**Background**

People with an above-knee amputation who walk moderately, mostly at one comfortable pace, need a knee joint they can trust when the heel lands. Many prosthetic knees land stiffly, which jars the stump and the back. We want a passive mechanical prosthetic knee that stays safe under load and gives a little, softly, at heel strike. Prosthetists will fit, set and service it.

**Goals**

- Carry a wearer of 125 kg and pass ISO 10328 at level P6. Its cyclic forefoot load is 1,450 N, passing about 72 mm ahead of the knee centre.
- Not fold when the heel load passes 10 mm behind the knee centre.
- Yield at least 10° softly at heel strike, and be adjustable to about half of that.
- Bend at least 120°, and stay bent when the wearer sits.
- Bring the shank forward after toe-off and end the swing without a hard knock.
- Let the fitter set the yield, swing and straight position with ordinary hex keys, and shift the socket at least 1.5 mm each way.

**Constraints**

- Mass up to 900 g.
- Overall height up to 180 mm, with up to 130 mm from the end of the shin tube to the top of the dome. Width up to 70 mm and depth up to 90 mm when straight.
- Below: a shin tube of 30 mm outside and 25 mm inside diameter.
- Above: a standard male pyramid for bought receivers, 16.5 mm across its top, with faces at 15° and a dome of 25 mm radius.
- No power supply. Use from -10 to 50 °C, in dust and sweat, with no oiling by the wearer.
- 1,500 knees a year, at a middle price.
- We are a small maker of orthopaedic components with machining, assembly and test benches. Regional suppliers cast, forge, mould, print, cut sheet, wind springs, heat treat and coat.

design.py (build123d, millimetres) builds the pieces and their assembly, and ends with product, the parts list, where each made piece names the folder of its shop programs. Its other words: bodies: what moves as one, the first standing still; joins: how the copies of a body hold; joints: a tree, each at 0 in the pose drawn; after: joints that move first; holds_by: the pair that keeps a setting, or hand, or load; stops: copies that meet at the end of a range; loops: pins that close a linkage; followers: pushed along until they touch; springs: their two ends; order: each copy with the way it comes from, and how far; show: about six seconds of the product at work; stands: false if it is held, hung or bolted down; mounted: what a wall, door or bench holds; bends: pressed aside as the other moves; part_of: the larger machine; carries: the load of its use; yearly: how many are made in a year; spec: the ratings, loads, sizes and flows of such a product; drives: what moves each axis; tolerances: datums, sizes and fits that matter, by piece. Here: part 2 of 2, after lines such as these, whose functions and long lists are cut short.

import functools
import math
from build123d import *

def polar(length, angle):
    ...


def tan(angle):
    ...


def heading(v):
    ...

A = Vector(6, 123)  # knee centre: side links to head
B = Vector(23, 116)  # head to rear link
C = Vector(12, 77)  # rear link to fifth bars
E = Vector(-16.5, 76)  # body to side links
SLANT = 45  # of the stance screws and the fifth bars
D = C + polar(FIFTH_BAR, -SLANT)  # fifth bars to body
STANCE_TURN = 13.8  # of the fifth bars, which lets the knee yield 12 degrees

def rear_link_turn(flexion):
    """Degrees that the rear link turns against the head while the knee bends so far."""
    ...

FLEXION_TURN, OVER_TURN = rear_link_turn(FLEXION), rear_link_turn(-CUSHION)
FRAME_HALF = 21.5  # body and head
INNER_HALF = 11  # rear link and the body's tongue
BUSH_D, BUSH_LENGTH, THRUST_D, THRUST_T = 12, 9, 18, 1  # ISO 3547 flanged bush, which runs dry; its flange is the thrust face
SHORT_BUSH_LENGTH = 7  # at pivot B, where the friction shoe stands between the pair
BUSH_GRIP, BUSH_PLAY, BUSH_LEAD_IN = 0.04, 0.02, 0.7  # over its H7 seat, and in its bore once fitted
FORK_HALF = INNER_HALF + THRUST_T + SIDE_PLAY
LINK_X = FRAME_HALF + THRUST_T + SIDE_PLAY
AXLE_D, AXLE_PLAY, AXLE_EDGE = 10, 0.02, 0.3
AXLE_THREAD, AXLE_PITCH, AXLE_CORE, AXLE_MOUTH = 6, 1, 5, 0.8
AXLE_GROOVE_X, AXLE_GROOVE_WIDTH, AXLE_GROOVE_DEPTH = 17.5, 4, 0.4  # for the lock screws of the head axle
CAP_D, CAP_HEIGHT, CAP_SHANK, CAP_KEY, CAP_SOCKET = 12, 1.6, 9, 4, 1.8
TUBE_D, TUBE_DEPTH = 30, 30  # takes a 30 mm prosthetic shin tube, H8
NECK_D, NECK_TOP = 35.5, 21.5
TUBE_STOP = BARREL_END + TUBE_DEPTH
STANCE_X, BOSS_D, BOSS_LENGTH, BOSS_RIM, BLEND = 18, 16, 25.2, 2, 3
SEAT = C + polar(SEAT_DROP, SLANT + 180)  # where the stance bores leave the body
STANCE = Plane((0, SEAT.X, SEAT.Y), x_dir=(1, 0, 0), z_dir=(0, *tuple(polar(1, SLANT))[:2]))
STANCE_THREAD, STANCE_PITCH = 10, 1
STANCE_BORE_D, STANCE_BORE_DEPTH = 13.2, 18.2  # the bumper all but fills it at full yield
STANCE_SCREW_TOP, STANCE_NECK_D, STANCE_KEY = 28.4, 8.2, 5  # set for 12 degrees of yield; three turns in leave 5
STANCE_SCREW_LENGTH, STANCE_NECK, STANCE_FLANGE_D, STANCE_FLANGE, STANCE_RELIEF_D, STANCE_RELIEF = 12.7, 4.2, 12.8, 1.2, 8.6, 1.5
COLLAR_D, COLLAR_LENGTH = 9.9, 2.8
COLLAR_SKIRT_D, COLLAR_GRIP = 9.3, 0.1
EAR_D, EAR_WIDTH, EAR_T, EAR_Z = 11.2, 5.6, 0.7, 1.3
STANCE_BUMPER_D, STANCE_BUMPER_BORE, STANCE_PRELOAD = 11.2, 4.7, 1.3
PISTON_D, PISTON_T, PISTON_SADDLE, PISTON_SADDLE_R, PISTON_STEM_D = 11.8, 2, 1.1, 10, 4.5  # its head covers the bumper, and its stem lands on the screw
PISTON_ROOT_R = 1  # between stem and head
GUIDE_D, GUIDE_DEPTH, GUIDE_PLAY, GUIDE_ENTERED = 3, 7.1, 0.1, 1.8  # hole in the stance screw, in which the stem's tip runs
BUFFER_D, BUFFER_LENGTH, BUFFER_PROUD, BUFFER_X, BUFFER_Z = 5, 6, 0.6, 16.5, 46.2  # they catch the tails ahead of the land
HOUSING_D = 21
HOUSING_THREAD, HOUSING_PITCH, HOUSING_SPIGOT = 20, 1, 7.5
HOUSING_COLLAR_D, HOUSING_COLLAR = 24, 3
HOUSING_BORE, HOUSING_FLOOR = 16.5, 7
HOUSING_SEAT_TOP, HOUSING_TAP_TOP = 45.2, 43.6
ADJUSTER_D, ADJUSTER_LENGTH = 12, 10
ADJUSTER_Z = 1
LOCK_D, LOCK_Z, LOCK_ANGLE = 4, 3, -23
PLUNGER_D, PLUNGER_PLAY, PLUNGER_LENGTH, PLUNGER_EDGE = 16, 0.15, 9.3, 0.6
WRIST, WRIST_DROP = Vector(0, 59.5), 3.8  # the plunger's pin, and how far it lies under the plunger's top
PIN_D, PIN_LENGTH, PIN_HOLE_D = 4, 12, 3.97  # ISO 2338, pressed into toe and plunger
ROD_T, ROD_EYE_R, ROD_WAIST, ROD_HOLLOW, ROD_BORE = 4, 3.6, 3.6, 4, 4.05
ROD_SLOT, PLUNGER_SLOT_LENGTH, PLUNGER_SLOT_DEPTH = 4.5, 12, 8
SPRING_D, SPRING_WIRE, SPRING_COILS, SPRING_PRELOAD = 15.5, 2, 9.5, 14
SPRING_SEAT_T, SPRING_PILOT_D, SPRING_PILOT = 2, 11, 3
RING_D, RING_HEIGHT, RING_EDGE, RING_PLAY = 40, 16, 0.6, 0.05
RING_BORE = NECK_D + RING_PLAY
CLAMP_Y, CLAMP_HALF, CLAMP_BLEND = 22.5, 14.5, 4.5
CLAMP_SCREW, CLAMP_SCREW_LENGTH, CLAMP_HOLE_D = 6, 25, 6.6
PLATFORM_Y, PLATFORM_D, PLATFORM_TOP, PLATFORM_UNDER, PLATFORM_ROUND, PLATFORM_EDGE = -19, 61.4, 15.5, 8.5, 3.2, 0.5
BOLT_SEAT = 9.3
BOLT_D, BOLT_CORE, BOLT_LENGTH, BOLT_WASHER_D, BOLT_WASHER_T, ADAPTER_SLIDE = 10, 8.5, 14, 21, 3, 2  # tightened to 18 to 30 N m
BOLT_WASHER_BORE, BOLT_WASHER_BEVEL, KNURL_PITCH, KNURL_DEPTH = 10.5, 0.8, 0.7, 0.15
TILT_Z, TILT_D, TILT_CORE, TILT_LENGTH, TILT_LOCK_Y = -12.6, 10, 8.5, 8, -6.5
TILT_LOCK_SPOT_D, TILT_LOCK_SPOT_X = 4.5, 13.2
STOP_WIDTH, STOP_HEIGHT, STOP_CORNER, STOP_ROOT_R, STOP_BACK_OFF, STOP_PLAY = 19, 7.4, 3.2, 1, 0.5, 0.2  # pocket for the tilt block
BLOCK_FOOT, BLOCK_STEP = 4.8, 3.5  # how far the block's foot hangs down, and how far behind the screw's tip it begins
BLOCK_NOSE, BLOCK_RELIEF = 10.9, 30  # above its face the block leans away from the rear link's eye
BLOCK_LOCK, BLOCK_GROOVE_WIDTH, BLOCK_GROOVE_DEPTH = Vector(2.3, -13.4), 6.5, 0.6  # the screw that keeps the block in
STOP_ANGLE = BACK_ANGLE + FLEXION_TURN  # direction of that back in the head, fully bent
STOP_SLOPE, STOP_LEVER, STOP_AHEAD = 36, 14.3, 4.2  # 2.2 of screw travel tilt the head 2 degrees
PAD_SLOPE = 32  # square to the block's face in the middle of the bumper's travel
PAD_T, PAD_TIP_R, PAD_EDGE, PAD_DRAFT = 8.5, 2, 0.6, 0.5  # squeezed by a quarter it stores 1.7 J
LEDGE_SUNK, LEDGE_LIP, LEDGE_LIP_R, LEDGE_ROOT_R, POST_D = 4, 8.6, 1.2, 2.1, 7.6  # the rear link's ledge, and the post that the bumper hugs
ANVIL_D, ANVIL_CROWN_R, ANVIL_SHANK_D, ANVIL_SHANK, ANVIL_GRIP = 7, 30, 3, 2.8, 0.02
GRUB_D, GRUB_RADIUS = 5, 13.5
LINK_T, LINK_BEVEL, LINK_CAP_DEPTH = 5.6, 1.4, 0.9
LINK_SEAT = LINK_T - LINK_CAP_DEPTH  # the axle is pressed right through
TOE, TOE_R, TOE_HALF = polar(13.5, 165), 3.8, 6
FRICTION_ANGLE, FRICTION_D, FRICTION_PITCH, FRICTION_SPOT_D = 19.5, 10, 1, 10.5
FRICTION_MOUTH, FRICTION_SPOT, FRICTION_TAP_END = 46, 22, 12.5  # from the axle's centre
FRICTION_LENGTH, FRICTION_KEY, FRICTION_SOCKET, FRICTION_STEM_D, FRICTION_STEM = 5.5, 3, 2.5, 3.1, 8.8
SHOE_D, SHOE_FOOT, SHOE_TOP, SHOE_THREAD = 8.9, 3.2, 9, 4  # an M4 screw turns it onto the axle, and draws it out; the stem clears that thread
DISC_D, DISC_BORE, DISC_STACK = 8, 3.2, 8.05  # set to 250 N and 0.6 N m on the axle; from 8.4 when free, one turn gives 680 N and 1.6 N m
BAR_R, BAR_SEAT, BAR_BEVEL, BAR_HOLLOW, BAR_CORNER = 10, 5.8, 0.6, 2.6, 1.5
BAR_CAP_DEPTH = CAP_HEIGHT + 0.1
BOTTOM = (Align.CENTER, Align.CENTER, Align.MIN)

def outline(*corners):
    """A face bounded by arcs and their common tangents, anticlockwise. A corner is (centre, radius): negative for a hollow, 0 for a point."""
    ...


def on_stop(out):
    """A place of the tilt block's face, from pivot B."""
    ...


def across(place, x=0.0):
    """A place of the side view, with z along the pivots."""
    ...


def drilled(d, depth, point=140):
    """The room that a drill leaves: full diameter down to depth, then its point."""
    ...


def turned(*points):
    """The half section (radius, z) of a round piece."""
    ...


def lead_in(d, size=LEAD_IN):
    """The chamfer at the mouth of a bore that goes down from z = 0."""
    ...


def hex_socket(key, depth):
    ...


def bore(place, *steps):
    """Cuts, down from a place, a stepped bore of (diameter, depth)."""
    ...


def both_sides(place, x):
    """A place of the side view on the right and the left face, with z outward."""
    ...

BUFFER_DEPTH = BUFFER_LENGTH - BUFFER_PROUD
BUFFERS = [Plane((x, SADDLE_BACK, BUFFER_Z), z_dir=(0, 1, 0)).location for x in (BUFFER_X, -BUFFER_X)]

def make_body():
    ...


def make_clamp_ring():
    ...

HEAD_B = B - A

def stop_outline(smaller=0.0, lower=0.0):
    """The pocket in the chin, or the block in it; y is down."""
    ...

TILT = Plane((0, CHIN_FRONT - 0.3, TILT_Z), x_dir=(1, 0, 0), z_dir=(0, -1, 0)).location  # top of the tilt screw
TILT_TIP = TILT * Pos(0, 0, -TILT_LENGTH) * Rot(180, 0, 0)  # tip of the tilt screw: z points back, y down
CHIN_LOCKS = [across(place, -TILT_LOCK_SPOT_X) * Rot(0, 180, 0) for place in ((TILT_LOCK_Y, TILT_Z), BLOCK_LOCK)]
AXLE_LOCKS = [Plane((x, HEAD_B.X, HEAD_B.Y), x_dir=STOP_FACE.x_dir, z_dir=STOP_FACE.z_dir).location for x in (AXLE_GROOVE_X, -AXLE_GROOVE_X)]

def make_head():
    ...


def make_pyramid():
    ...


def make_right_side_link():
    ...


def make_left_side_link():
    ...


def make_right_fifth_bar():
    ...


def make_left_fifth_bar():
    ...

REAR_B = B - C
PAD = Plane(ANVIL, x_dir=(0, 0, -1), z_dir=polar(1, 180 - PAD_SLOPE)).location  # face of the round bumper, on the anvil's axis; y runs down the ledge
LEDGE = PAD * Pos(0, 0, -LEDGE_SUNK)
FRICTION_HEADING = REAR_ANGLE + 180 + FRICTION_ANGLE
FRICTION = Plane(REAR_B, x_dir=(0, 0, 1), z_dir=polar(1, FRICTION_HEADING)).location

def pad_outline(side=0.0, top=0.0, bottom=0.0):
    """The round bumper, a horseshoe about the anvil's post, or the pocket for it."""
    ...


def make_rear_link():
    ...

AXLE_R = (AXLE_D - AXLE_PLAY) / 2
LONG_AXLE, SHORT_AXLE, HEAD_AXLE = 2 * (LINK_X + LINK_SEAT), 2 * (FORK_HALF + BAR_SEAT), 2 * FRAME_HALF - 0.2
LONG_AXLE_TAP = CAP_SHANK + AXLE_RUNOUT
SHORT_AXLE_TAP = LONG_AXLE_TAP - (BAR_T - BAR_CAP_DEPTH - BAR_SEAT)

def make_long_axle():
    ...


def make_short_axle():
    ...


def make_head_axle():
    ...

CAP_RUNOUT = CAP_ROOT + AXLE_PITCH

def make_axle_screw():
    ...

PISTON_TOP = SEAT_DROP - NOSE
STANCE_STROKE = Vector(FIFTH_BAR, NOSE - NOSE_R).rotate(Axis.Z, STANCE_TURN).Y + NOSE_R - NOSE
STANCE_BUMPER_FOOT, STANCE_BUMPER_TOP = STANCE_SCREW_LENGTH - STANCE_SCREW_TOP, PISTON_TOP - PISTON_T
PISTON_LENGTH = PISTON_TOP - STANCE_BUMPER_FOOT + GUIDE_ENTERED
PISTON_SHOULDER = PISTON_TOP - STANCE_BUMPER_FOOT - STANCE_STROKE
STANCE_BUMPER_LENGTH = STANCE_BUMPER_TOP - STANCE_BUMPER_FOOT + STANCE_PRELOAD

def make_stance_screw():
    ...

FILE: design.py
def make_collar():
    """A nylon ring on the stance screw's neck. The crests of the boss's thread bite into its skirt, and four ears cover the mouth."""
    inner, skirt, r = (STANCE_NECK_D - COLLAR_GRIP) / 2, COLLAR_SKIRT_D / 2, COLLAR_D / 2
    with BuildPart() as collar:
        with BuildSketch(Plane.XY.offset(EAR_Z)):
            Rectangle(EAR_D, EAR_WIDTH)
            Rectangle(EAR_WIDTH, EAR_D)
            Circle(EAR_D / 2, mode=Mode.INTERSECT)
            Circle(inner + 0.2, mode=Mode.SUBTRACT)
        extrude(amount=EAR_T)
        revolve(turned((inner, 0), (skirt - 0.05, 0), (skirt, EAR_Z), (r, EAR_Z), (r - 0.04, COLLAR_LENGTH - 0.3), (r - 0.34, COLLAR_LENGTH), (inner, COLLAR_LENGTH)), Axis.Z)
    return collar.part


def slug(d, length):
    with BuildPart() as piece:
        Cylinder(d / 2, length, align=BOTTOM)
    return piece.part


def ring(outer, inner, height):
    with BuildPart() as piece:
        Cylinder(outer / 2, height, align=BOTTOM)
        Cylinder(inner / 2, height, align=BOTTOM, mode=Mode.SUBTRACT)
    return piece.part


def make_stance_bumper():
    """At its free length: fitted, it is squeezed between screw and piston."""
    return ring(STANCE_BUMPER_D, STANCE_BUMPER_BORE, STANCE_BUMPER_LENGTH)


def stance_piston_section():
    """From the stem's tip up to the rim of the head; z = 0 is the root of the saddle."""
    r, stem, tip = PISTON_D / 2, PISTON_STEM_D / 2, (GUIDE_D - GUIDE_PLAY) / 2
    return [(tip - 0.4, -PISTON_LENGTH), (tip, 0.4 - PISTON_LENGTH), (tip, -PISTON_SHOULDER), (stem, -PISTON_SHOULDER), (stem, -PISTON_T), (r - 0.2, -PISTON_T), (r, 0.2 - PISTON_T), (r, PISTON_SADDLE)]


def make_stance_piston():
    """It presses the whole end of the bumper, squarely. The shoulder of its stem lands on the stance screw, so the bumper is squeezed no further at any setting."""
    with BuildPart() as piston:
        revolve(turned((0, -PISTON_LENGTH), *stance_piston_section(), (0, PISTON_SADDLE)), Axis.Z)
        under_head = piston.edges().filter_by(GeomType.CIRCLE).filter_by_position(Axis.Z, -PISTON_T - 0.01, 0.01 - PISTON_T)
        fillet(under_head.sort_by(SortBy.RADIUS)[0], PISTON_ROOT_R)
        with Locations((0, 0, PISTON_SADDLE_R)):
            Cylinder(PISTON_SADDLE_R, 2 * PISTON_D, rotation=(0, 90, 0), mode=Mode.SUBTRACT)
    return piston.part


def make_buffer():
    return slug(BUFFER_D, BUFFER_LENGTH)


# ---------------------------------------------------------------- extension stop and swing friction
NOSE_EDGE = HEAD_B + on_stop(BLOCK_NOSE)
BLOCK_LENGTH = NOSE_EDGE.X - TILT_TIP.position.Y
BLOCK_FACETS = [Plane((0, TILT_Z - NOSE_EDGE.Y, BLOCK_LENGTH), x_dir=(1, 0, 0), z_dir=(0, tan(lean), 1)) for lean in (STOP_SLOPE, -BLOCK_RELIEF)]
BLOCK_GROOVE_X = (STOP_WIDTH - STOP_PLAY) / 2 - BLOCK_GROOVE_DEPTH
BLOCK_GROOVE_Z = BLOCK_LOCK.X - TILT_TIP.position.Y + LOCK_D / 2 + STOP_BACK_OFF - BLOCK_GROOVE_WIDTH / 2  # its room lies the way that the tilt screw pushes
# the centre of the anvil's crown, when the bumper is squeezed, lies one radius off the block's face
LANDING = polar(1, 180 - STOP_SLOPE - OVER_TURN)
ANVIL_HEAD = LEDGE_SUNK + ANVIL_CROWN_R - (on_stop(STOP_LEVER).dot(LANDING) - STOP_AHEAD + ANVIL_CROWN_R) / LANDING.dot(polar(1, 180 - PAD_SLOPE))


def make_tilt_block():
    """The extension stop, a wedge. Of 3.4 kN under the forefoot it passes 2.7 along the tilt screw and 2 up into the roof of its pocket."""
    with BuildPart() as block:
        extrude(stop_outline(STOP_PLAY), BLOCK_LENGTH + 1, dir=(0, 0, 1))
        chamfer(block.edges().group_by(Axis.Z)[0], AXLE_EDGE)
        extrude(Pos(0, 0, BLOCK_STEP) * stop_outline(STOP_PLAY, BLOCK_FOOT), BLOCK_LENGTH + 1 - BLOCK_STEP, dir=(0, 0, 1))
        for facet in BLOCK_FACETS:
            split(bisect_by=facet, keep=Keep.BOTTOM)
        with Locations((-BLOCK_GROOVE_X, 0, BLOCK_GROOVE_Z)):
            Box(2, 3 * STOP_HEIGHT, BLOCK_GROOVE_WIDTH, align=(Align.MAX, Align.CENTER, Align.CENTER), mode=Mode.SUBTRACT)
    return block.part


def make_round_bumper():
    """It takes the whole blow at the end of the swing; only under the wearer does it sink level with the anvil."""
    with BuildPart() as bumper:
        extrude(pad_outline(), PAD_T, dir=(0, 0, 1))
        draft(bumper.faces().filter_by(Plane.XY, reverse=True), Plane.XY, PAD_DRAFT)
        chamfer(bumper.edges().group_by(Axis.Z)[-1], PAD_EDGE)
    return bumper.part


def anvil_section(stock=0.0):
    """From the shank's tip up to the rim of the crown; z = 0 is the shoulder."""
    r, shank = ANVIL_D / 2, (ANVIL_SHANK_D + ANVIL_GRIP) / 2 + stock
    rim = ANVIL_HEAD - ANVIL_CROWN_R + math.sqrt(ANVIL_CROWN_R**2 - r**2)
    return [(shank - 0.3 - stock, -ANVIL_SHANK), (shank, 0.3 + stock - ANVIL_SHANK), (shank, 0), (r - 0.3, 0), (r, 0.3), (r, rim)]


def make_anvil():
    """A hardened rest button, on which the tilt block lands under the forefoot. It is prised out by the chamfer under its head."""
    points = anvil_section()
    with BuildPart() as anvil:
        with BuildSketch(Plane.XZ):
            with BuildLine():
                Polyline((0, ANVIL_HEAD), (0, -ANVIL_SHANK), *points)
                RadiusArc(points[-1], (0, ANVIL_HEAD), -ANVIL_CROWN_R)
            make_face()
        revolve(axis=Axis.Z)
    return anvil.part


def make_friction_shoe():
    """Measured from the axle's centre. It clears the bushes however it is turned, and its saddle squares it on the axle."""
    with BuildPart() as shoe:
        with Locations((0, 0, SHOE_FOOT)):
            Cylinder(SHOE_D / 2, SHOE_TOP - SHOE_FOOT, align=BOTTOM)
        chamfer(shoe.edges().group_by(Axis.Z)[0], AXLE_EDGE)
        Cylinder(AXLE_D / 2, 2 * SHOE_D, rotation=(0, 90, 0), mode=Mode.SUBTRACT)
        bore(Pos(0, 0, SHOE_TOP), (SHOE_THREAD, SHOE_TOP))
    return shoe.part


FRICTION_PILOT = FRICTION_SOCKET + 0.7


def friction_screw_section():
    """From the stem's tip, which carries the disc springs, up to the socket."""
    r, stem, tip = FRICTION_D / 2, FRICTION_STEM_D / 2, -FRICTION_LENGTH - FRICTION_STEM
    return [(stem - 0.3, tip), (stem, tip + 0.3), (stem, -FRICTION_LENGTH), (r - 0.6, -FRICTION_LENGTH), (r, 0.6 - FRICTION_LENGTH), (r, -0.3), (r - 0.3, 0)]


def make_friction_screw():
    with BuildPart() as screw:
        revolve(turned((0, -FRICTION_LENGTH - FRICTION_STEM), *friction_screw_section(), (0, 0)), Axis.Z)
        add(drilled(FRICTION_KEY, FRICTION_PILOT), mode=Mode.SUBTRACT)
        add(lead_in(FRICTION_KEY), mode=Mode.SUBTRACT)
        add(hex_socket(FRICTION_KEY + 0.05, FRICTION_SOCKET), mode=Mode.SUBTRACT)
    return screw.part


# ---------------------------------------------------------------- extension assist
ROD = C + TOE - WRIST
PLUNGER_TOP = WRIST.Y + WRIST_DROP
SPRING_FOOT = ADJUSTER_Z + ADJUSTER_LENGTH + SPRING_SEAT_T
SPRING_LENGTH = PLUNGER_TOP - PLUNGER_LENGTH - SPRING_FOOT
HOUSING_TOP = TUBE_STOP + HOUSING_SPIGOT
HOUSING_RELIEF, HOUSING_RELIEF_D = 2, 18.6
ADJUSTER_LOCK = Rot(0, 0, LOCK_ANGLE) * across((0, LOCK_Z))


def assist_housing_section():
    """From the lower end up the outside: barrel, then spigot; and down the inside: bores."""
    r, collar, thread, relief, wide = HOUSING_D / 2, HOUSING_COLLAR_D / 2, HOUSING_THREAD / 2, HOUSING_RELIEF_D / 2, HOUSING_BORE / 2
    foot, neck = TUBE_STOP - HOUSING_COLLAR, TUBE_STOP + HOUSING_RELIEF
    barrel = [(r - 0.3, 0), (r, 0.3), (r, foot - (collar - r)), (collar, foot), (collar, TUBE_STOP)]
    spigot = [(relief, TUBE_STOP), (relief, neck), (thread, neck), (thread, HOUSING_TOP - 0.6), (thread - 0.6, HOUSING_TOP)]
    bores = [(wide + 0.3, HOUSING_TOP), (wide, HOUSING_TOP - 0.3), (wide, HOUSING_FLOOR), (ADJUSTER_D / 2, HOUSING_FLOOR), (ADJUSTER_D / 2, 0)]
    return barrel, spigot, bores


def make_assist_housing():
    barrel, spigot, bores = assist_housing_section()
    with BuildPart() as housing:
        revolve(turned(*barrel, *spigot, *bores), Axis.Z)
        with Locations(across((0, LOCK_Z))):
            Cylinder(LOCK_D / 2, HOUSING_D, align=BOTTOM, mode=Mode.SUBTRACT)
    return housing.part


def assist_plunger_section():
    """From the tip of the spring's pilot up to the top."""
    r, pilot, tip = (PLUNGER_D - PLUNGER_PLAY) / 2, SPRING_PILOT_D / 2, -PLUNGER_LENGTH - SPRING_PILOT
    return [(pilot - 0.6, tip), (pilot, tip + 0.6), (pilot, -PLUNGER_LENGTH), (r - PLUNGER_EDGE, -PLUNGER_LENGTH), (r, PLUNGER_EDGE - PLUNGER_LENGTH), (r, 0)]


def make_assist_plunger():
    with BuildPart() as plunger:
        revolve(turned((0, -PLUNGER_LENGTH - SPRING_PILOT), *assist_plunger_section(), (0, 0)), Axis.Z)
        with BuildSketch():
            SlotOverall(PLUNGER_SLOT_LENGTH, ROD_SLOT, rotation=90)
        extrude(amount=-PLUNGER_SLOT_DEPTH, mode=Mode.SUBTRACT)
        bore(across((0, -WRIST_DROP), PLUNGER_D), (PIN_HOLE_D, 2 * PLUNGER_D))
    return plunger.part


def push_rod_outline():
    """Two eyes and a waist, along x."""
    out = ROD_WAIST / 2 + ROD_HOLLOW
    along = math.sqrt((ROD_EYE_R + ROD_HOLLOW + 0.02) ** 2 - out**2)
    hollows = [((x, y), -ROD_HOLLOW) for x, y in ((along, -out), (ROD.length - along, -out), (ROD.length - along, out), (along, out))]
    return outline(((0, 0), ROD_EYE_R), *hollows[:2], ((ROD.length, 0), ROD_EYE_R), *hollows[2:])


def make_push_rod():
    """Pinned to toe and plunger, so nothing scrapes; its eyes are greased."""
    with BuildPart() as rod:
        extrude(push_rod_outline(), ROD_T, dir=(0, 0, 1))
        for x in (0, ROD.length):
            bore(Pos(x, 0, ROD_T), (ROD_BORE, ROD_T))
    return rod.part


def spring_seat_section():
    r, pilot, top = SPRING_D / 2 + 0.1, SPRING_PILOT_D / 2, SPRING_SEAT_T + SPRING_PILOT
    return [(0, top), (pilot - 0.6, top), (pilot, top - 0.6), (pilot, SPRING_SEAT_T), (r, SPRING_SEAT_T), (r, 0), (0, 0)]


def make_spring_seat():
    with BuildPart() as seat:
        revolve(turned(*spring_seat_section()), Axis.Z)
    return seat.part


def make_assist_spring():
    return ring(SPRING_D, SPRING_D - 2 * SPRING_WIRE, SPRING_LENGTH)


# ---------------------------------------------------------------- bought parts
def cap_screw(d, length, head, key):
    """ISO 4762, with a knurled head."""
    teeth = round(math.pi * head / KNURL_PITCH)
    with BuildPart() as screw:
        revolve(turned((0, -length), (d / 2 - 0.6, -length), (d / 2, 0.6 - length), (d / 2, 0), (head / 2, 0), (head / 2, 0.9 * d), (head / 2 - 0.09 * d, d), (0, d)), Axis.Z)
        with BuildSketch(Plane.XY.offset(0.1 * d)):
            with PolarLocations(head / 2, teeth):
                Rectangle(KNURL_DEPTH * math.sqrt(2), KNURL_DEPTH * math.sqrt(2), rotation=45)
        extrude(amount=d, mode=Mode.SUBTRACT)
        with Locations((0, 0, d)):
            add(hex_socket(key, 0.55 * d), mode=Mode.SUBTRACT)
            add(lead_in(key, 0.09 * key), mode=Mode.SUBTRACT)
    return screw.part


def bolt_washer():
    with BuildPart() as washer:
        add(ring(BOLT_WASHER_D, BOLT_WASHER_BORE, BOLT_WASHER_T))
        chamfer(washer.edges().group_by(Axis.Z)[-1].sort_by(SortBy.RADIUS)[-1], BOLT_WASHER_BEVEL)
    return washer.part


def set_screw(d, length, key):
    """ISO 4026."""
    point = min(0.12 * d, 0.6)
    with BuildPart() as screw:
        revolve(turned((0, -length), (d / 2 - point, -length), (d / 2, point - length), (d / 2, -point), (d / 2 - point, 0), (0, 0)), Axis.Z)
        add(hex_socket(key, 0.39 * length), mode=Mode.SUBTRACT)
        add(lead_in(key, 0.12 * key), mode=Mode.SUBTRACT)
    return screw.part


def flanged_bush(length):
    """ISO 3547, from the underside of its flange."""
    inner, outer, end = (AXLE_D + BUSH_PLAY) / 2, (BUSH_D + BUSH_GRIP) / 2, THRUST_T - length
    with BuildPart() as bush:
        revolve(turned((inner, end), (outer - 0.2, end), (outer, end + 0.6), (outer, 0), (THRUST_D / 2, 0), (THRUST_D / 2, THRUST_T), (inner + 0.5, THRUST_T), (inner, THRUST_T - 0.5)), Axis.Z)
    return bush.part


def dowel_pin(d, length):
    """ISO 2338."""
    with BuildPart() as pin:
        Cylinder(d / 2, length, align=BOTTOM)
        chamfer(pin.edges().filter_by(GeomType.CIRCLE), d / 10)
    return pin.part


if __name__ == "__main__":
    head_at = Pos(0, A.X, A.Y)
    platform_at = head_at * Pos(0, PLATFORM_Y, PLATFORM_TOP)
    bolt_at = head_at * Pos(0, PLATFORM_Y, BOLT_SEAT) * Rot(180, 0, 0)
    stances = [STANCE.location * Pos(x, 0) for x in (STANCE_X, -STANCE_X)]
    friction_at = across(C) * FRICTION
    inner_faces = ((A, FRAME_HALF), (E, FRAME_HALF), (C, INNER_HALF), (D, INNER_HALF))
    bush, short_bush, pin, lock_screw = flanged_bush(BUSH_LENGTH), flanged_bush(SHORT_BUSH_LENGTH), dowel_pin(PIN_D, PIN_LENGTH), set_screw(LOCK_D, 6, 2)
    long_axle, short_axle, axle_screw = make_long_axle(), make_short_axle(), make_axle_screw()
    stance_screw, collar, stance_bumper, stance_piston, buffer = make_stance_screw(), make_collar(), make_stance_bumper(), make_stance_piston(), make_buffer()
    assembly = Compound(children=[
        Location() * make_body(),  # Body-1
        head_at * make_head(),  # Head-1
        platform_at * make_pyramid(),  # Pyramid-1
        across(E, LINK_X) * make_right_side_link(),  # Right side link-1
        across(E, -LINK_X) * make_left_side_link(),  # Left side link-1
        across(C) * make_rear_link(),  # Rear link-1
        across(D, FORK_HALF) * make_right_fifth_bar(),  # Right fifth bar-1
        across(D, -FORK_HALF) * make_left_fifth_bar(),  # Left fifth bar-1
        Pos(0, 0, NECK_TOP - 0.2 - RING_HEIGHT / 2) * make_clamp_ring(),  # Clamp ring-1
        across((CLAMP_Y, NECK_TOP - 0.2 - RING_HEIGHT / 2), CLAMP_HALF) * cap_screw(CLAMP_SCREW, CLAMP_SCREW_LENGTH, 10, 5),  # Clamp screw-1
        *[across(p) * long_axle for p in (A, E)],  # Long axle
        *[across(p) * short_axle for p in (C, D)],  # Short axle
        across(B) * make_head_axle(),  # Head axle-1
        *[place * axle_screw for p, x in ((A, LINK_X + LINK_T - LINK_CAP_DEPTH), (E, LINK_X + LINK_T - LINK_CAP_DEPTH), (C, FRAME_HALF - BAR_CAP_DEPTH), (D, FRAME_HALF - BAR_CAP_DEPTH)) for place in both_sides(p, x)],  # Axle screw, thread lock
        *[place * bush for p, x in inner_faces for place in both_sides(p, x)],  # Flanged bush
        *[place * short_bush for place in both_sides(B, INNER_HALF)],  # Short flanged bush
        *[head_at * place * Pos(0, 0, AXLE_R - AXLE_GROOVE_DEPTH + 6) * lock_screw for place in AXLE_LOCKS],  # Axle lock screw, thread lock
        bolt_at * bolt_washer(),  # Bolt washer-1
        bolt_at * Pos(0, 0, BOLT_WASHER_T) * cap_screw(BOLT_D, BOLT_LENGTH, 16, 8),  # Pyramid bolt, thread lock-1
        platform_at * Pos(0, GRUB_RADIUS, 5) * set_screw(GRUB_D, 5, 2.5),  # Pyramid set screw-1
        head_at * TILT * set_screw(TILT_D, TILT_LENGTH, 5),  # Tilt screw-1
        head_at * TILT_TIP * make_tilt_block(),  # Tilt block-1
        head_at * CHIN_LOCKS[0] * Pos(0, 0, TILT_D / 2 + 8 - TILT_LOCK_SPOT_X) * set_screw(LOCK_D, 8, 2),  # Tilt lock screw-1
        head_at * CHIN_LOCKS[1] * Pos(0, 0, BLOCK_GROOVE_X + 6 - TILT_LOCK_SPOT_X) * lock_screw,  # Block lock screw, thread lock-1
        across(C) * PAD * Pos(0, 0, -PAD_T) * make_round_bumper(),  # Round bumper-1
        across(C) * LEDGE * make_anvil(),  # Anvil-1
        friction_at * make_friction_shoe(),  # Friction shoe-1
        friction_at * Pos(0, 0, SHOE_TOP) * ring(DISC_D, DISC_BORE, DISC_STACK),  # Disc spring stack-1
        friction_at * Pos(0, 0, SHOE_TOP + DISC_STACK + FRICTION_LENGTH) * make_friction_screw(),  # Friction screw, thread lock-1
        *[place * Pos(0, 0, -STANCE_SCREW_TOP) * Rot(180, 0, 0) * stance_screw for place in stances],  # Stance screw, thread lock
        *[place * Pos(0, 0, STANCE_NECK - STANCE_SCREW_TOP) * Rot(180, 0, 0) * collar for place in stances],  # Collar
        *[place * Pos(0, 0, STANCE_BUMPER_FOOT - STANCE_PRELOAD / 2) * stance_bumper for place in stances],  # Stance bumper
        *[place * Pos(0, 0, PISTON_TOP) * stance_piston for place in stances],  # Stance piston
        *[place * Pos(0, 0, -BUFFER_DEPTH) * buffer for place in BUFFERS],  # Buffer

        across(WRIST, -ROD_T / 2) * Rot(0, 0, heading(ROD)) * make_push_rod(),  # Push rod-1
        *[across(p, -PIN_LENGTH / 2) * pin for p in (C + TOE, WRIST)],  # Rod pin
        Rot(0, 0, LOCK_ANGLE) * make_assist_housing(),  # Assist housing, thread lock-1
        Pos(0, 0, PLUNGER_TOP) * make_assist_plunger(),  # Assist plunger-1
        Pos(0, 0, SPRING_FOOT) * make_assist_spring(),  # Assist spring-1
        Pos(0, 0, SPRING_FOOT - SPRING_SEAT_T) * make_spring_seat(),  # Spring seat-1
        Pos(0, 0, ADJUSTER_Z) * Rot(180, 0, 0) * set_screw(ADJUSTER_D, ADJUSTER_LENGTH, 6),  # Assist adjuster-1
        ADJUSTER_LOCK * Pos(0, 0, ADJUSTER_D / 2 + 4) * set_screw(LOCK_D, 4, 2),  # Adjuster lock screw-1
    ])


# ---------------------------------------------------------------- product
def at(place, x=0.0):
    return [x, place.X, place.Y]


def way(angle):
    return at(polar(1, angle))


def copies(name, *numbers):
    return [f"{name}-{n}" for n in numbers]


def thread(male, d, pitch, start, end):
    return {"male": male, "d": d, "pitch": pitch, "from": list(start), "to": list(end)}


def made(folder, material, finish, **more):
    return {"folder": folder, "material": material, "finish": finish, **more}


def axle_threads(length, depth):
    return [thread(False, AXLE_THREAD, AXLE_PITCH, (0, 0, s * length / 2), (0, 0, s * (length / 2 - depth))) for s in (1, -1)]


def put(names, direction=None, travel=None):
    names = [names] if isinstance(names, str) else names
    return {"put": names, "from": direction, "travel": travel} if direction else {"put": names}


def held(*features):
    return {"general": "ISO 2768-mK", "features": list(features)}


def fit(place, size, **more):
    return {"at": place, "size": size, **more}


def flat(place):
    return {"at": place, "place": 0.02}


def from_both_sides(name, right, travel):
    """Two steps: the copy with that number from the right, the next from the left."""
    return [put(f"{name}-{right}", RIGHT, travel), put(f"{name}-{right + 1}", LEFT, travel)]


RIGHT, LEFT, UP, DOWN, FRONT, BACK = [1, 0, 0], [-1, 0, 0], [0, 0, 1], [0, 0, -1], [0, -1, 0], [0, 1, 0]
CHAMPAGNE, GREEN = "#cbc8b2 paint", "#2f6b35 anodised aluminium"
# thread lock is a nylon patch on the friction screw, and a liquid of medium strength on the others
SCREW, BOLT, HOUSING, BUSH, SHORT_BUSH = "Axle screw, thread lock", "Pyramid bolt, thread lock", "Assist housing, thread lock", "Flanged bush", "Short flanged bush"
STANCE_SCREW, FRICTION_SCREW, AXLE_LOCK, BLOCK_SCREW = "Stance screw, thread lock", "Friction screw, thread lock", "Axle lock screw, thread lock", "Block lock screw, thread lock"
SWING_TURN = rear_link_turn(65)
STANCE_UNITS = ((1, "right", STANCE_X), (2, "left", -STANCE_X))

product = {
    "name": "Five-bar prosthetic knee with stance flexion",
    "yearly": 1500,
    "part_of": "above-knee prosthetic leg",
    "stands": False,
    "mounted": ["Body-1"],
    "pieces": {
        "Body": made("body", "aluminium 6061-T6", CHAMPAGNE, threads=[
            thread(False, HOUSING_THREAD, HOUSING_PITCH, (0, 0, TUBE_STOP), (0, 0, HOUSING_TAP_TOP)),
            *[thread(False, STANCE_THREAD, STANCE_PITCH, STANCE.from_local_coords((x, 0, -BOSS_LENGTH)), STANCE.from_local_coords((x, 0, -STANCE_BORE_DEPTH))) for x in (STANCE_X, -STANCE_X)]]),
        "Head": made("head", "aluminium 6061-T6", CHAMPAGNE),
        "Pyramid": made("pyramid", "stainless steel 420", "stainless steel"),
        "Right side link": made("right_side_link", "aluminium 7075-T6", GREEN),
        "Left side link": made("left_side_link", "aluminium 7075-T6", GREEN),
        "Rear link": made("rear_link", "aluminium 7075-T6", CHAMPAGNE, threads=[
            thread(False, FRICTION_D, FRICTION_PITCH, *[(FRICTION * Pos(0, 0, z)).position for z in (FRICTION_SPOT, FRICTION_TAP_END)])]),
        "Right fifth bar": made("right_fifth_bar", "aluminium 7075-T6", CHAMPAGNE),
        "Left fifth bar": made("left_fifth_bar", "aluminium 7075-T6", CHAMPAGNE),
        "Clamp ring": made("clamp_ring", "aluminium 7075-T6", CHAMPAGNE),
        "Long axle": made("long_axle", "stainless steel 420", "stainless steel", threads=axle_threads(LONG_AXLE, LONG_AXLE_TAP)),
        "Short axle": made("short_axle", "stainless steel 420", "stainless steel", threads=axle_threads(SHORT_AXLE, SHORT_AXLE_TAP)),
        "Head axle": made("head_axle", "stainless steel 420", "stainless steel"),
        SCREW: made("axle_screw", "stainless steel 304", "polished stainless steel", threads=[thread(True, AXLE_THREAD, AXLE_PITCH, (0, 0, -CAP_RUNOUT), (0, 0, -CAP_SHANK))]),
        STANCE_SCREW: made("stance_screw", "stainless steel 303", "stainless steel", threads=[thread(True, STANCE_THREAD, STANCE_PITCH, (0, 0, -STANCE_NECK), (0, 0, STANCE_FLANGE + STANCE_RELIEF - STANCE_SCREW_LENGTH))]),
        "Collar": made("collar", "PA6", "#1f3fc0 plastic"),
        "Stance bumper": made("stance_bumper", "TPU", "black rubber"),  # Shore 55 D
        "Stance piston": made("stance_piston", "stainless steel 420", "stainless steel"),  # hardened; saddle and stem take silicone grease; the bar's nose is masked from paint
        "Buffer": made("buffer", "TPU", "black rubber"),  # Shore 95 A
        "Tilt block": made("tilt_block", "stainless steel 420", "stainless steel"),
        "Round bumper": made("round_bumper", "TPU", "black rubber"),  # Shore 98 A
        "Anvil": made("anvil", "stainless steel 420", "stainless steel"),
        "Friction shoe": made("friction_shoe", "phenolic laminate", "#6b4423 plastic"),  # woven brake lining in phenolic resin, with no lubricant: friction 0.35 to 0.4 on the axle
        FRICTION_SCREW: made("friction_screw", "stainless steel 303", "stainless steel", threads=[thread(True, FRICTION_D, FRICTION_PITCH, (0, 0, 0), (0, 0, -FRICTION_LENGTH))]),
        HOUSING: made("assist_housing", "aluminium 6061-T6", "aluminium", threads=[thread(True, HOUSING_THREAD, HOUSING_PITCH, (0, 0, TUBE_STOP + HOUSING_RELIEF), (0, 0, HOUSING_TOP))]),
        "Push rod": made("push_rod", "phosphor bronze", "bronze"),
        "Assist plunger": made("assist_plunger", "acetal (POM)", "white plastic"),
        "Spring seat": made("spring_seat", "brass C360", "brass"),
        "Assist spring": made("assist_spring", "spring steel", "steel"),
        BUSH: {"bought": "PTFE-lined flanged plain bush 10 x 12 x 9, flange 18 x 1", "material": "steel", "finish": "grey plastic", "grams": 3.2},
        SHORT_BUSH: {"bought": "PTFE-lined flanged plain bush 10 x 12 x 7, flange 18 x 1", "material": "steel", "finish": "grey plastic", "grams": 2.7},
        "Disc spring stack": {"bought": "stainless disc springs 8 x 3.2 x 0.5, a ready stack of 7 nested pairs in series", "material": "stainless spring steel 301", "finish": "stainless steel", "grams": 2.3},
        "Rod pin": {"bought": "ISO2338 4x12", "finish": "stainless steel"},
        "Clamp screw": {"bought": "ISO4762 M6x25", "finish": "nickel"},
        BOLT: {"bought": "ISO4762 M10x14", "finish": "nickel"},
        "Bolt washer": {"bought": "hardened washer 10.5 x 21 x 3", "material": "steel C45", "finish": "zinc steel", "grams": 6},
        "Pyramid set screw": {"bought": "ISO4026 M5x5", "finish": "stainless steel"},
        "Tilt screw": {"bought": "ISO4026 M10x8", "finish": "stainless steel"},
        "Tilt lock screw": {"bought": "ISO4026 M4x8", "finish": "stainless steel"},
        AXLE_LOCK: {"bought": "ISO4026 M4x6", "finish": "stainless steel"},
        BLOCK_SCREW: {"bought": "ISO4026 M4x6", "finish": "stainless steel"},
        "Assist adjuster": {"bought": "ISO4026 M12x10", "finish": "blackened steel"},
        "Adjuster lock screw": {"bought": "ISO4026 M4x4", "finish": "stainless steel"},
    },
    "bodies": {
        "shin": ["Body-1"],
        "fifth bars": ["Right fifth bar-1", "Left fifth bar-1", *copies("Short axle", 1, 2), *copies(SCREW, 5, 6, 7, 8)],
        "rear link": ["Rear link-1", "Round bumper-1", "Anvil-1", *copies(SHORT_BUSH, 1, 2), *copies(BUSH, 5, 6), "Friction shoe-1", "Disc spring stack-1", f"{FRICTION_SCREW}-1", "Rod pin-1"],
        "head": ["Head-1", "Pyramid-1", f"{BOLT}-1", "Bolt washer-1", "Pyramid set screw-1", "Tilt screw-1", "Tilt block-1", "Tilt lock screw-1", f"{BLOCK_SCREW}-1", "Head axle-1",
                 *copies(AXLE_LOCK, 1, 2), *copies(BUSH, 1, 2)],
        "side links": ["Right side link-1", "Left side link-1", *copies("Long axle", 1, 2), *copies(SCREW, 1, 2, 3, 4)],
        "push rod": ["Push rod-1"],
        "assist plunger": ["Assist plunger-1", "Rod pin-2"],
        **{f"{side} piston": [f"Stance piston-{n}"] for n, side, _ in STANCE_UNITS},
    },
    "joins": [
        *[[c, "Head-1", "press"] for c in (*copies(BUSH, 1, 2), "Head axle-1")],
        *[[c, "Body-1", "press"] for c in (*copies(BUSH, 3, 4, 7, 8), *copies("Buffer", 1, 2))],
        *[[c, "Rear link-1", "press"] for c in (*copies(SHORT_BUSH, 1, 2), *copies(BUSH, 5, 6), "Rod pin-1", "Anvil-1")],
        *[[c, f"{side} side link-1", "press"] for c in copies("Long axle", 1, 2) for side in ("Right", "Left")],
        # for service, two slack axle screws are tapped on their heads, which drives the axles out of the left bar
        *[[c, f"{side} fifth bar-1", "press"] for c in copies("Short axle", 1, 2) for side in ("Right", "Left")],
        ["Rod pin-2", "Assist plunger-1", "press"],
        ["Round bumper-1", "Rear link-1", "glue"],
        *[[f"Collar-{n}", f"{STANCE_SCREW}-{n}", "press"] for n in (1, 2)],  # a friction grip that the screw slides through when it is set
        ["Clamp ring-1", "Body-1", "clamp"],
    ],
    # tilt, swing friction, yield, assist and the pyramid's slide are set by the fitter and locked: each stands at one setting
    "joints": [
        {"name": "stance flexion", "type": "hinge", "on": "shin", "moves": "fifth bars", "at": at(D), "axis": RIGHT, "range": [0, STANCE_TURN], "after": {"knee flexion": 0}},
        {"name": "floating pivot", "type": "hinge", "on": "fifth bars", "moves": "rear link", "at": at(C), "axis": RIGHT},
        # the head turns 177 degrees on the rear link while the knee bends 135
        {"name": "knee flexion", "type": "hinge", "on": "rear link", "moves": "head", "at": at(B), "axis": LEFT, "range": [OVER_TURN, FLEXION_TURN], "after": {"stance flexion": 0}, "holds_by": "load"},
        {"name": "knee centre", "type": "hinge", "on": "head", "moves": "side links", "at": at(A), "axis": RIGHT},
        {"name": "toe pin", "type": "hinge", "on": "rear link", "moves": "push rod", "at": at(C + TOE), "axis": RIGHT},
        {"name": "extension assist", "type": "slide", "on": "shin", "moves": "assist plunger", "at": at(WRIST), "axis": DOWN},
        *[{"name": f"{side} stance unit", "type": "slide", "on": "shin", "moves": f"{side} piston", "at": at(SEAT, x), "axis": way(SLANT + 180), "range": [0, STANCE_STROKE]} for _, side, x in STANCE_UNITS],
    ],
    "drives": [],  # the knee is passive: the wearer moves every axis
    "followers": [{"joint": f"{side} stance unit", "between": [f"Stance piston-{n}", f"{side.title()} fifth bar-1"], "toward": -1} for n, side, _ in STANCE_UNITS],
    "loops": [{"between": ["side links", "shin"], "at": at(E), "axis": RIGHT}, {"between": ["push rod", "assist plunger"], "at": at(WRIST), "axis": RIGHT}],
    "stops": [  # the left fifth bar lands as the right one does
        {"joint": "knee flexion", "at": OVER_TURN, "between": ["Tilt block-1", "Anvil-1"]},
        {"joint": "knee flexion", "at": FLEXION_TURN, "between": ["Head-1", "Rear link-1"]},
        {"joint": "stance flexion", "at": 0, "between": ["Right fifth bar-1", "Body-1"]},
        {"joint": "stance flexion", "at": STANCE_TURN, "between": ["Right fifth bar-1", "Body-1"]},
    ],
    "springs": [
        {"copy": "Assist spring-1", "from": ["assist plunger", [0, 0, SPRING_FOOT + SPRING_LENGTH]], "to": ["shin", [0, 0, SPRING_FOOT]]},
        *[{"copy": f"Stance bumper-{n}", "from": ["shin", list(STANCE.from_local_coords((x, 0, STANCE_BUMPER_FOOT)))],
           "to": [f"{side} piston", list(STANCE.from_local_coords((x, 0, STANCE_BUMPER_TOP)))]} for n, side, x in STANCE_UNITS],
    ],
    "bends": [["Buffer-1", "Right fifth bar-1"], ["Buffer-2", "Left fifth bar-1"], ["Round bumper-1", "Tilt block-1"]],
    "order": [
        put("Body-1"),
        *from_both_sides(BUSH, 3, 15),
        *from_both_sides(BUSH, 7, 25),
        # the stance screws go right down on their floors, which frees the bumpers until the fifth bars are on
        put(copies(STANCE_SCREW, 1, 2), way(SLANT), 40),
        put(copies("Collar", 1, 2), way(SLANT + 180), 10),
        put(copies("Stance bumper", 1, 2), way(SLANT), 25),
        put(copies("Stance piston", 1, 2), way(SLANT), 32),
        put(copies("Buffer", 1, 2), BACK, 10),
        {"group": "plunger", "steps": [put("Assist plunger-1"), put("Push rod-1", UP, 15), put("Rod pin-2", RIGHT, 16)]},
        {"group": "rear link", "steps": [
            put("Rear link-1"),
            *from_both_sides(SHORT_BUSH, 1, 12),
            *from_both_sides(BUSH, 5, 12),
            put("Anvil-1", way(180 - PAD_SLOPE), 15),
            put("Round bumper-1", way(180 - PAD_SLOPE), 15),
            put("@plunger", FRONT, 15),
            put("Rod pin-1", RIGHT, 16)]},
        {"group": "head", "steps": [
            put("Head-1"),
            *from_both_sides(BUSH, 1, 22),
            put("Tilt screw-1", FRONT, 45),
            put("Tilt block-1", BACK, 35),
            put(["Tilt lock screw-1", f"{BLOCK_SCREW}-1"], LEFT, 25),
            put("Pyramid-1", UP, 10),
            {"put": ["Bolt washer-1"], "path": [[0, 0, -0.4], [0, -2.6, 0], [0, 0, -30]]},
            put(f"{BOLT}-1", DOWN, 45),
            put("Pyramid set screw-1", UP, 25),
            put("@rear link", BACK, 35),
            put("Head axle-1", RIGHT, 50),
            put(copies(AXLE_LOCK, 1, 2), way(STOP_ANGLE - 90), 15),
            put("Friction shoe-1", way(FRICTION_HEADING), 45),
            {"group": "friction screw", "steps": [put(f"{FRICTION_SCREW}-1"), put("Disc spring stack-1", way(FRICTION_HEADING + 180), 10)]},
            put("@friction screw", way(FRICTION_HEADING), 40)]},
        put("@head", UP, 40),
        {"group": "right fifth bar", "steps": [put("Right fifth bar-1"), put(copies("Short axle", 1, 2), LEFT, 10), put(copies(SCREW, 5, 7), RIGHT, 15)]},
        put("@right fifth bar", RIGHT, 45),
        put("Left fifth bar-1", LEFT, 20),
        put(copies(SCREW, 6, 8), LEFT, 20),
        {"group": "right side link", "steps": [put("Right side link-1"), put(copies("Long axle", 1, 2), LEFT, 10), put(copies(SCREW, 1, 3), RIGHT, 15)]},
        put("@right side link", RIGHT, 60),
        put("Left side link-1", LEFT, 12),
        put(copies(SCREW, 2, 4), LEFT, 15),
        {"group": "assist", "steps": [
            put(f"{HOUSING}-1"),
            put("Assist adjuster-1", DOWN, 15),
            put("Adjuster lock screw-1", list(polar(1, LOCK_ANGLE)), 8),
            put("Spring seat-1", UP, 35),
            put("Assist spring-1", UP, 35)]},
        put("@assist", DOWN, 70),
        put("Clamp ring-1", DOWN, 25),
        put("Clamp screw-1", RIGHT, 35),
    ],
    "show": [
        {"move": {"stance flexion": stance, "knee flexion": bend}, "seconds": seconds}
        for stance, bend, seconds in ((STANCE_TURN, 0, 0.7), (0, 0, 0.6), (0, OVER_TURN, 0.3), (0, SWING_TURN, 0.9), (0, 0, 0.8), (0, FLEXION_TURN, 1.5), (0, 0, 1.5))
    ],
    # widths, seats and axle lengths keep each pivot's end float between 0.05 and 0.35; all these faces, the neck, the ring's bore and the pyramid's seat are masked from paint
    "tolerances": {
        "Body": held(*[fit(at(p, x - 4), "H7") for p, x in ((E, FRAME_HALF), (D, INNER_HALF))], fit([0, 0, NECK_TOP], "H8", d=TUBE_D), fit([0, -NECK_D / 2, NECK_TOP - 8], "h8"),
                     *[flat(at(p + Vector(0, THRUST_D / 2 - 1), s * x)) for p, x in ((E, FRAME_HALF), (D, INNER_HALF)) for s in (1, -1)]),
        "Head": held(fit([FRAME_HALF - 4, 0, 0], "H7"), fit(at(HEAD_B, FORK_HALF + 1), "H6"),
                     *[flat(at(p + Vector(0, THRUST_D / 2 - 1), s * x)) for p, x in ((Vector(), FRAME_HALF), (HEAD_B, FORK_HALF)) for s in (1, -1)]),
        "Rear link": held(*[fit([p.X, p.Y, INNER_HALF - 4], "H7") for p in (Vector(), REAR_B)], *[flat([0, THRUST_D / 2, s * INNER_HALF]) for s in (1, -1)],
                          fit(list((LEDGE * Pos(0, 0, -1)).position), "H7")),
        "Anvil": held(fit([ANVIL_SHANK_D / 2, 0, -1], "h6")),
        **{f"{side} side link": held(*[fit([p.X, p.Y, s * LINK_SEAT / 2], "H6") for p in (Vector(), A - E)], *[flat([p.X + AXLE_D / 2 + 0.6, p.Y, s * LINK_SEAT]) for p in (Vector(), A - E)])
           for side, s in (("Right", 1), ("Left", -1))},
        **{f"{side} fifth bar": held(*[fit([p.X, p.Y, s * BAR_SEAT / 2], "H6") for p in (Vector(), C - D)], *[flat([p.X + AXLE_D / 2 - 0.6, p.Y, s * BAR_SEAT]) for p in (Vector(), C - D)])
           for side, s in (("Right", 1), ("Left", -1))},
        **{name: held(fit([AXLE_R, 0, 0], "h6"), *[flat([AXLE_R - 0.8, 0, s * length / 2]) for s in (1, -1)]) for name, length in (("Long axle", LONG_AXLE), ("Short axle", SHORT_AXLE))},
        "Head axle": held(fit([AXLE_R, 0, 0], "h6")),
        "Clamp ring": held(fit([0, -RING_BORE / 2, 0], "H8")),
    },
    "carries": [{"on": ["Pyramid-1"], "newtons": 1230}],  # a wearer of 125 kg
    # ISO 10328 level P6, 1450 N under the forefoot: its moment on the extension stop, and its pull on the floating pivot
    "spec": {"grams": 766, "celsius": [-10, 50], "loads": [{"joint": "knee flexion", "newton_metres": 47}, {"on": "Short axle-1", "newtons": 3800, "way": way(SLANT), "at": at(C)}]},
}
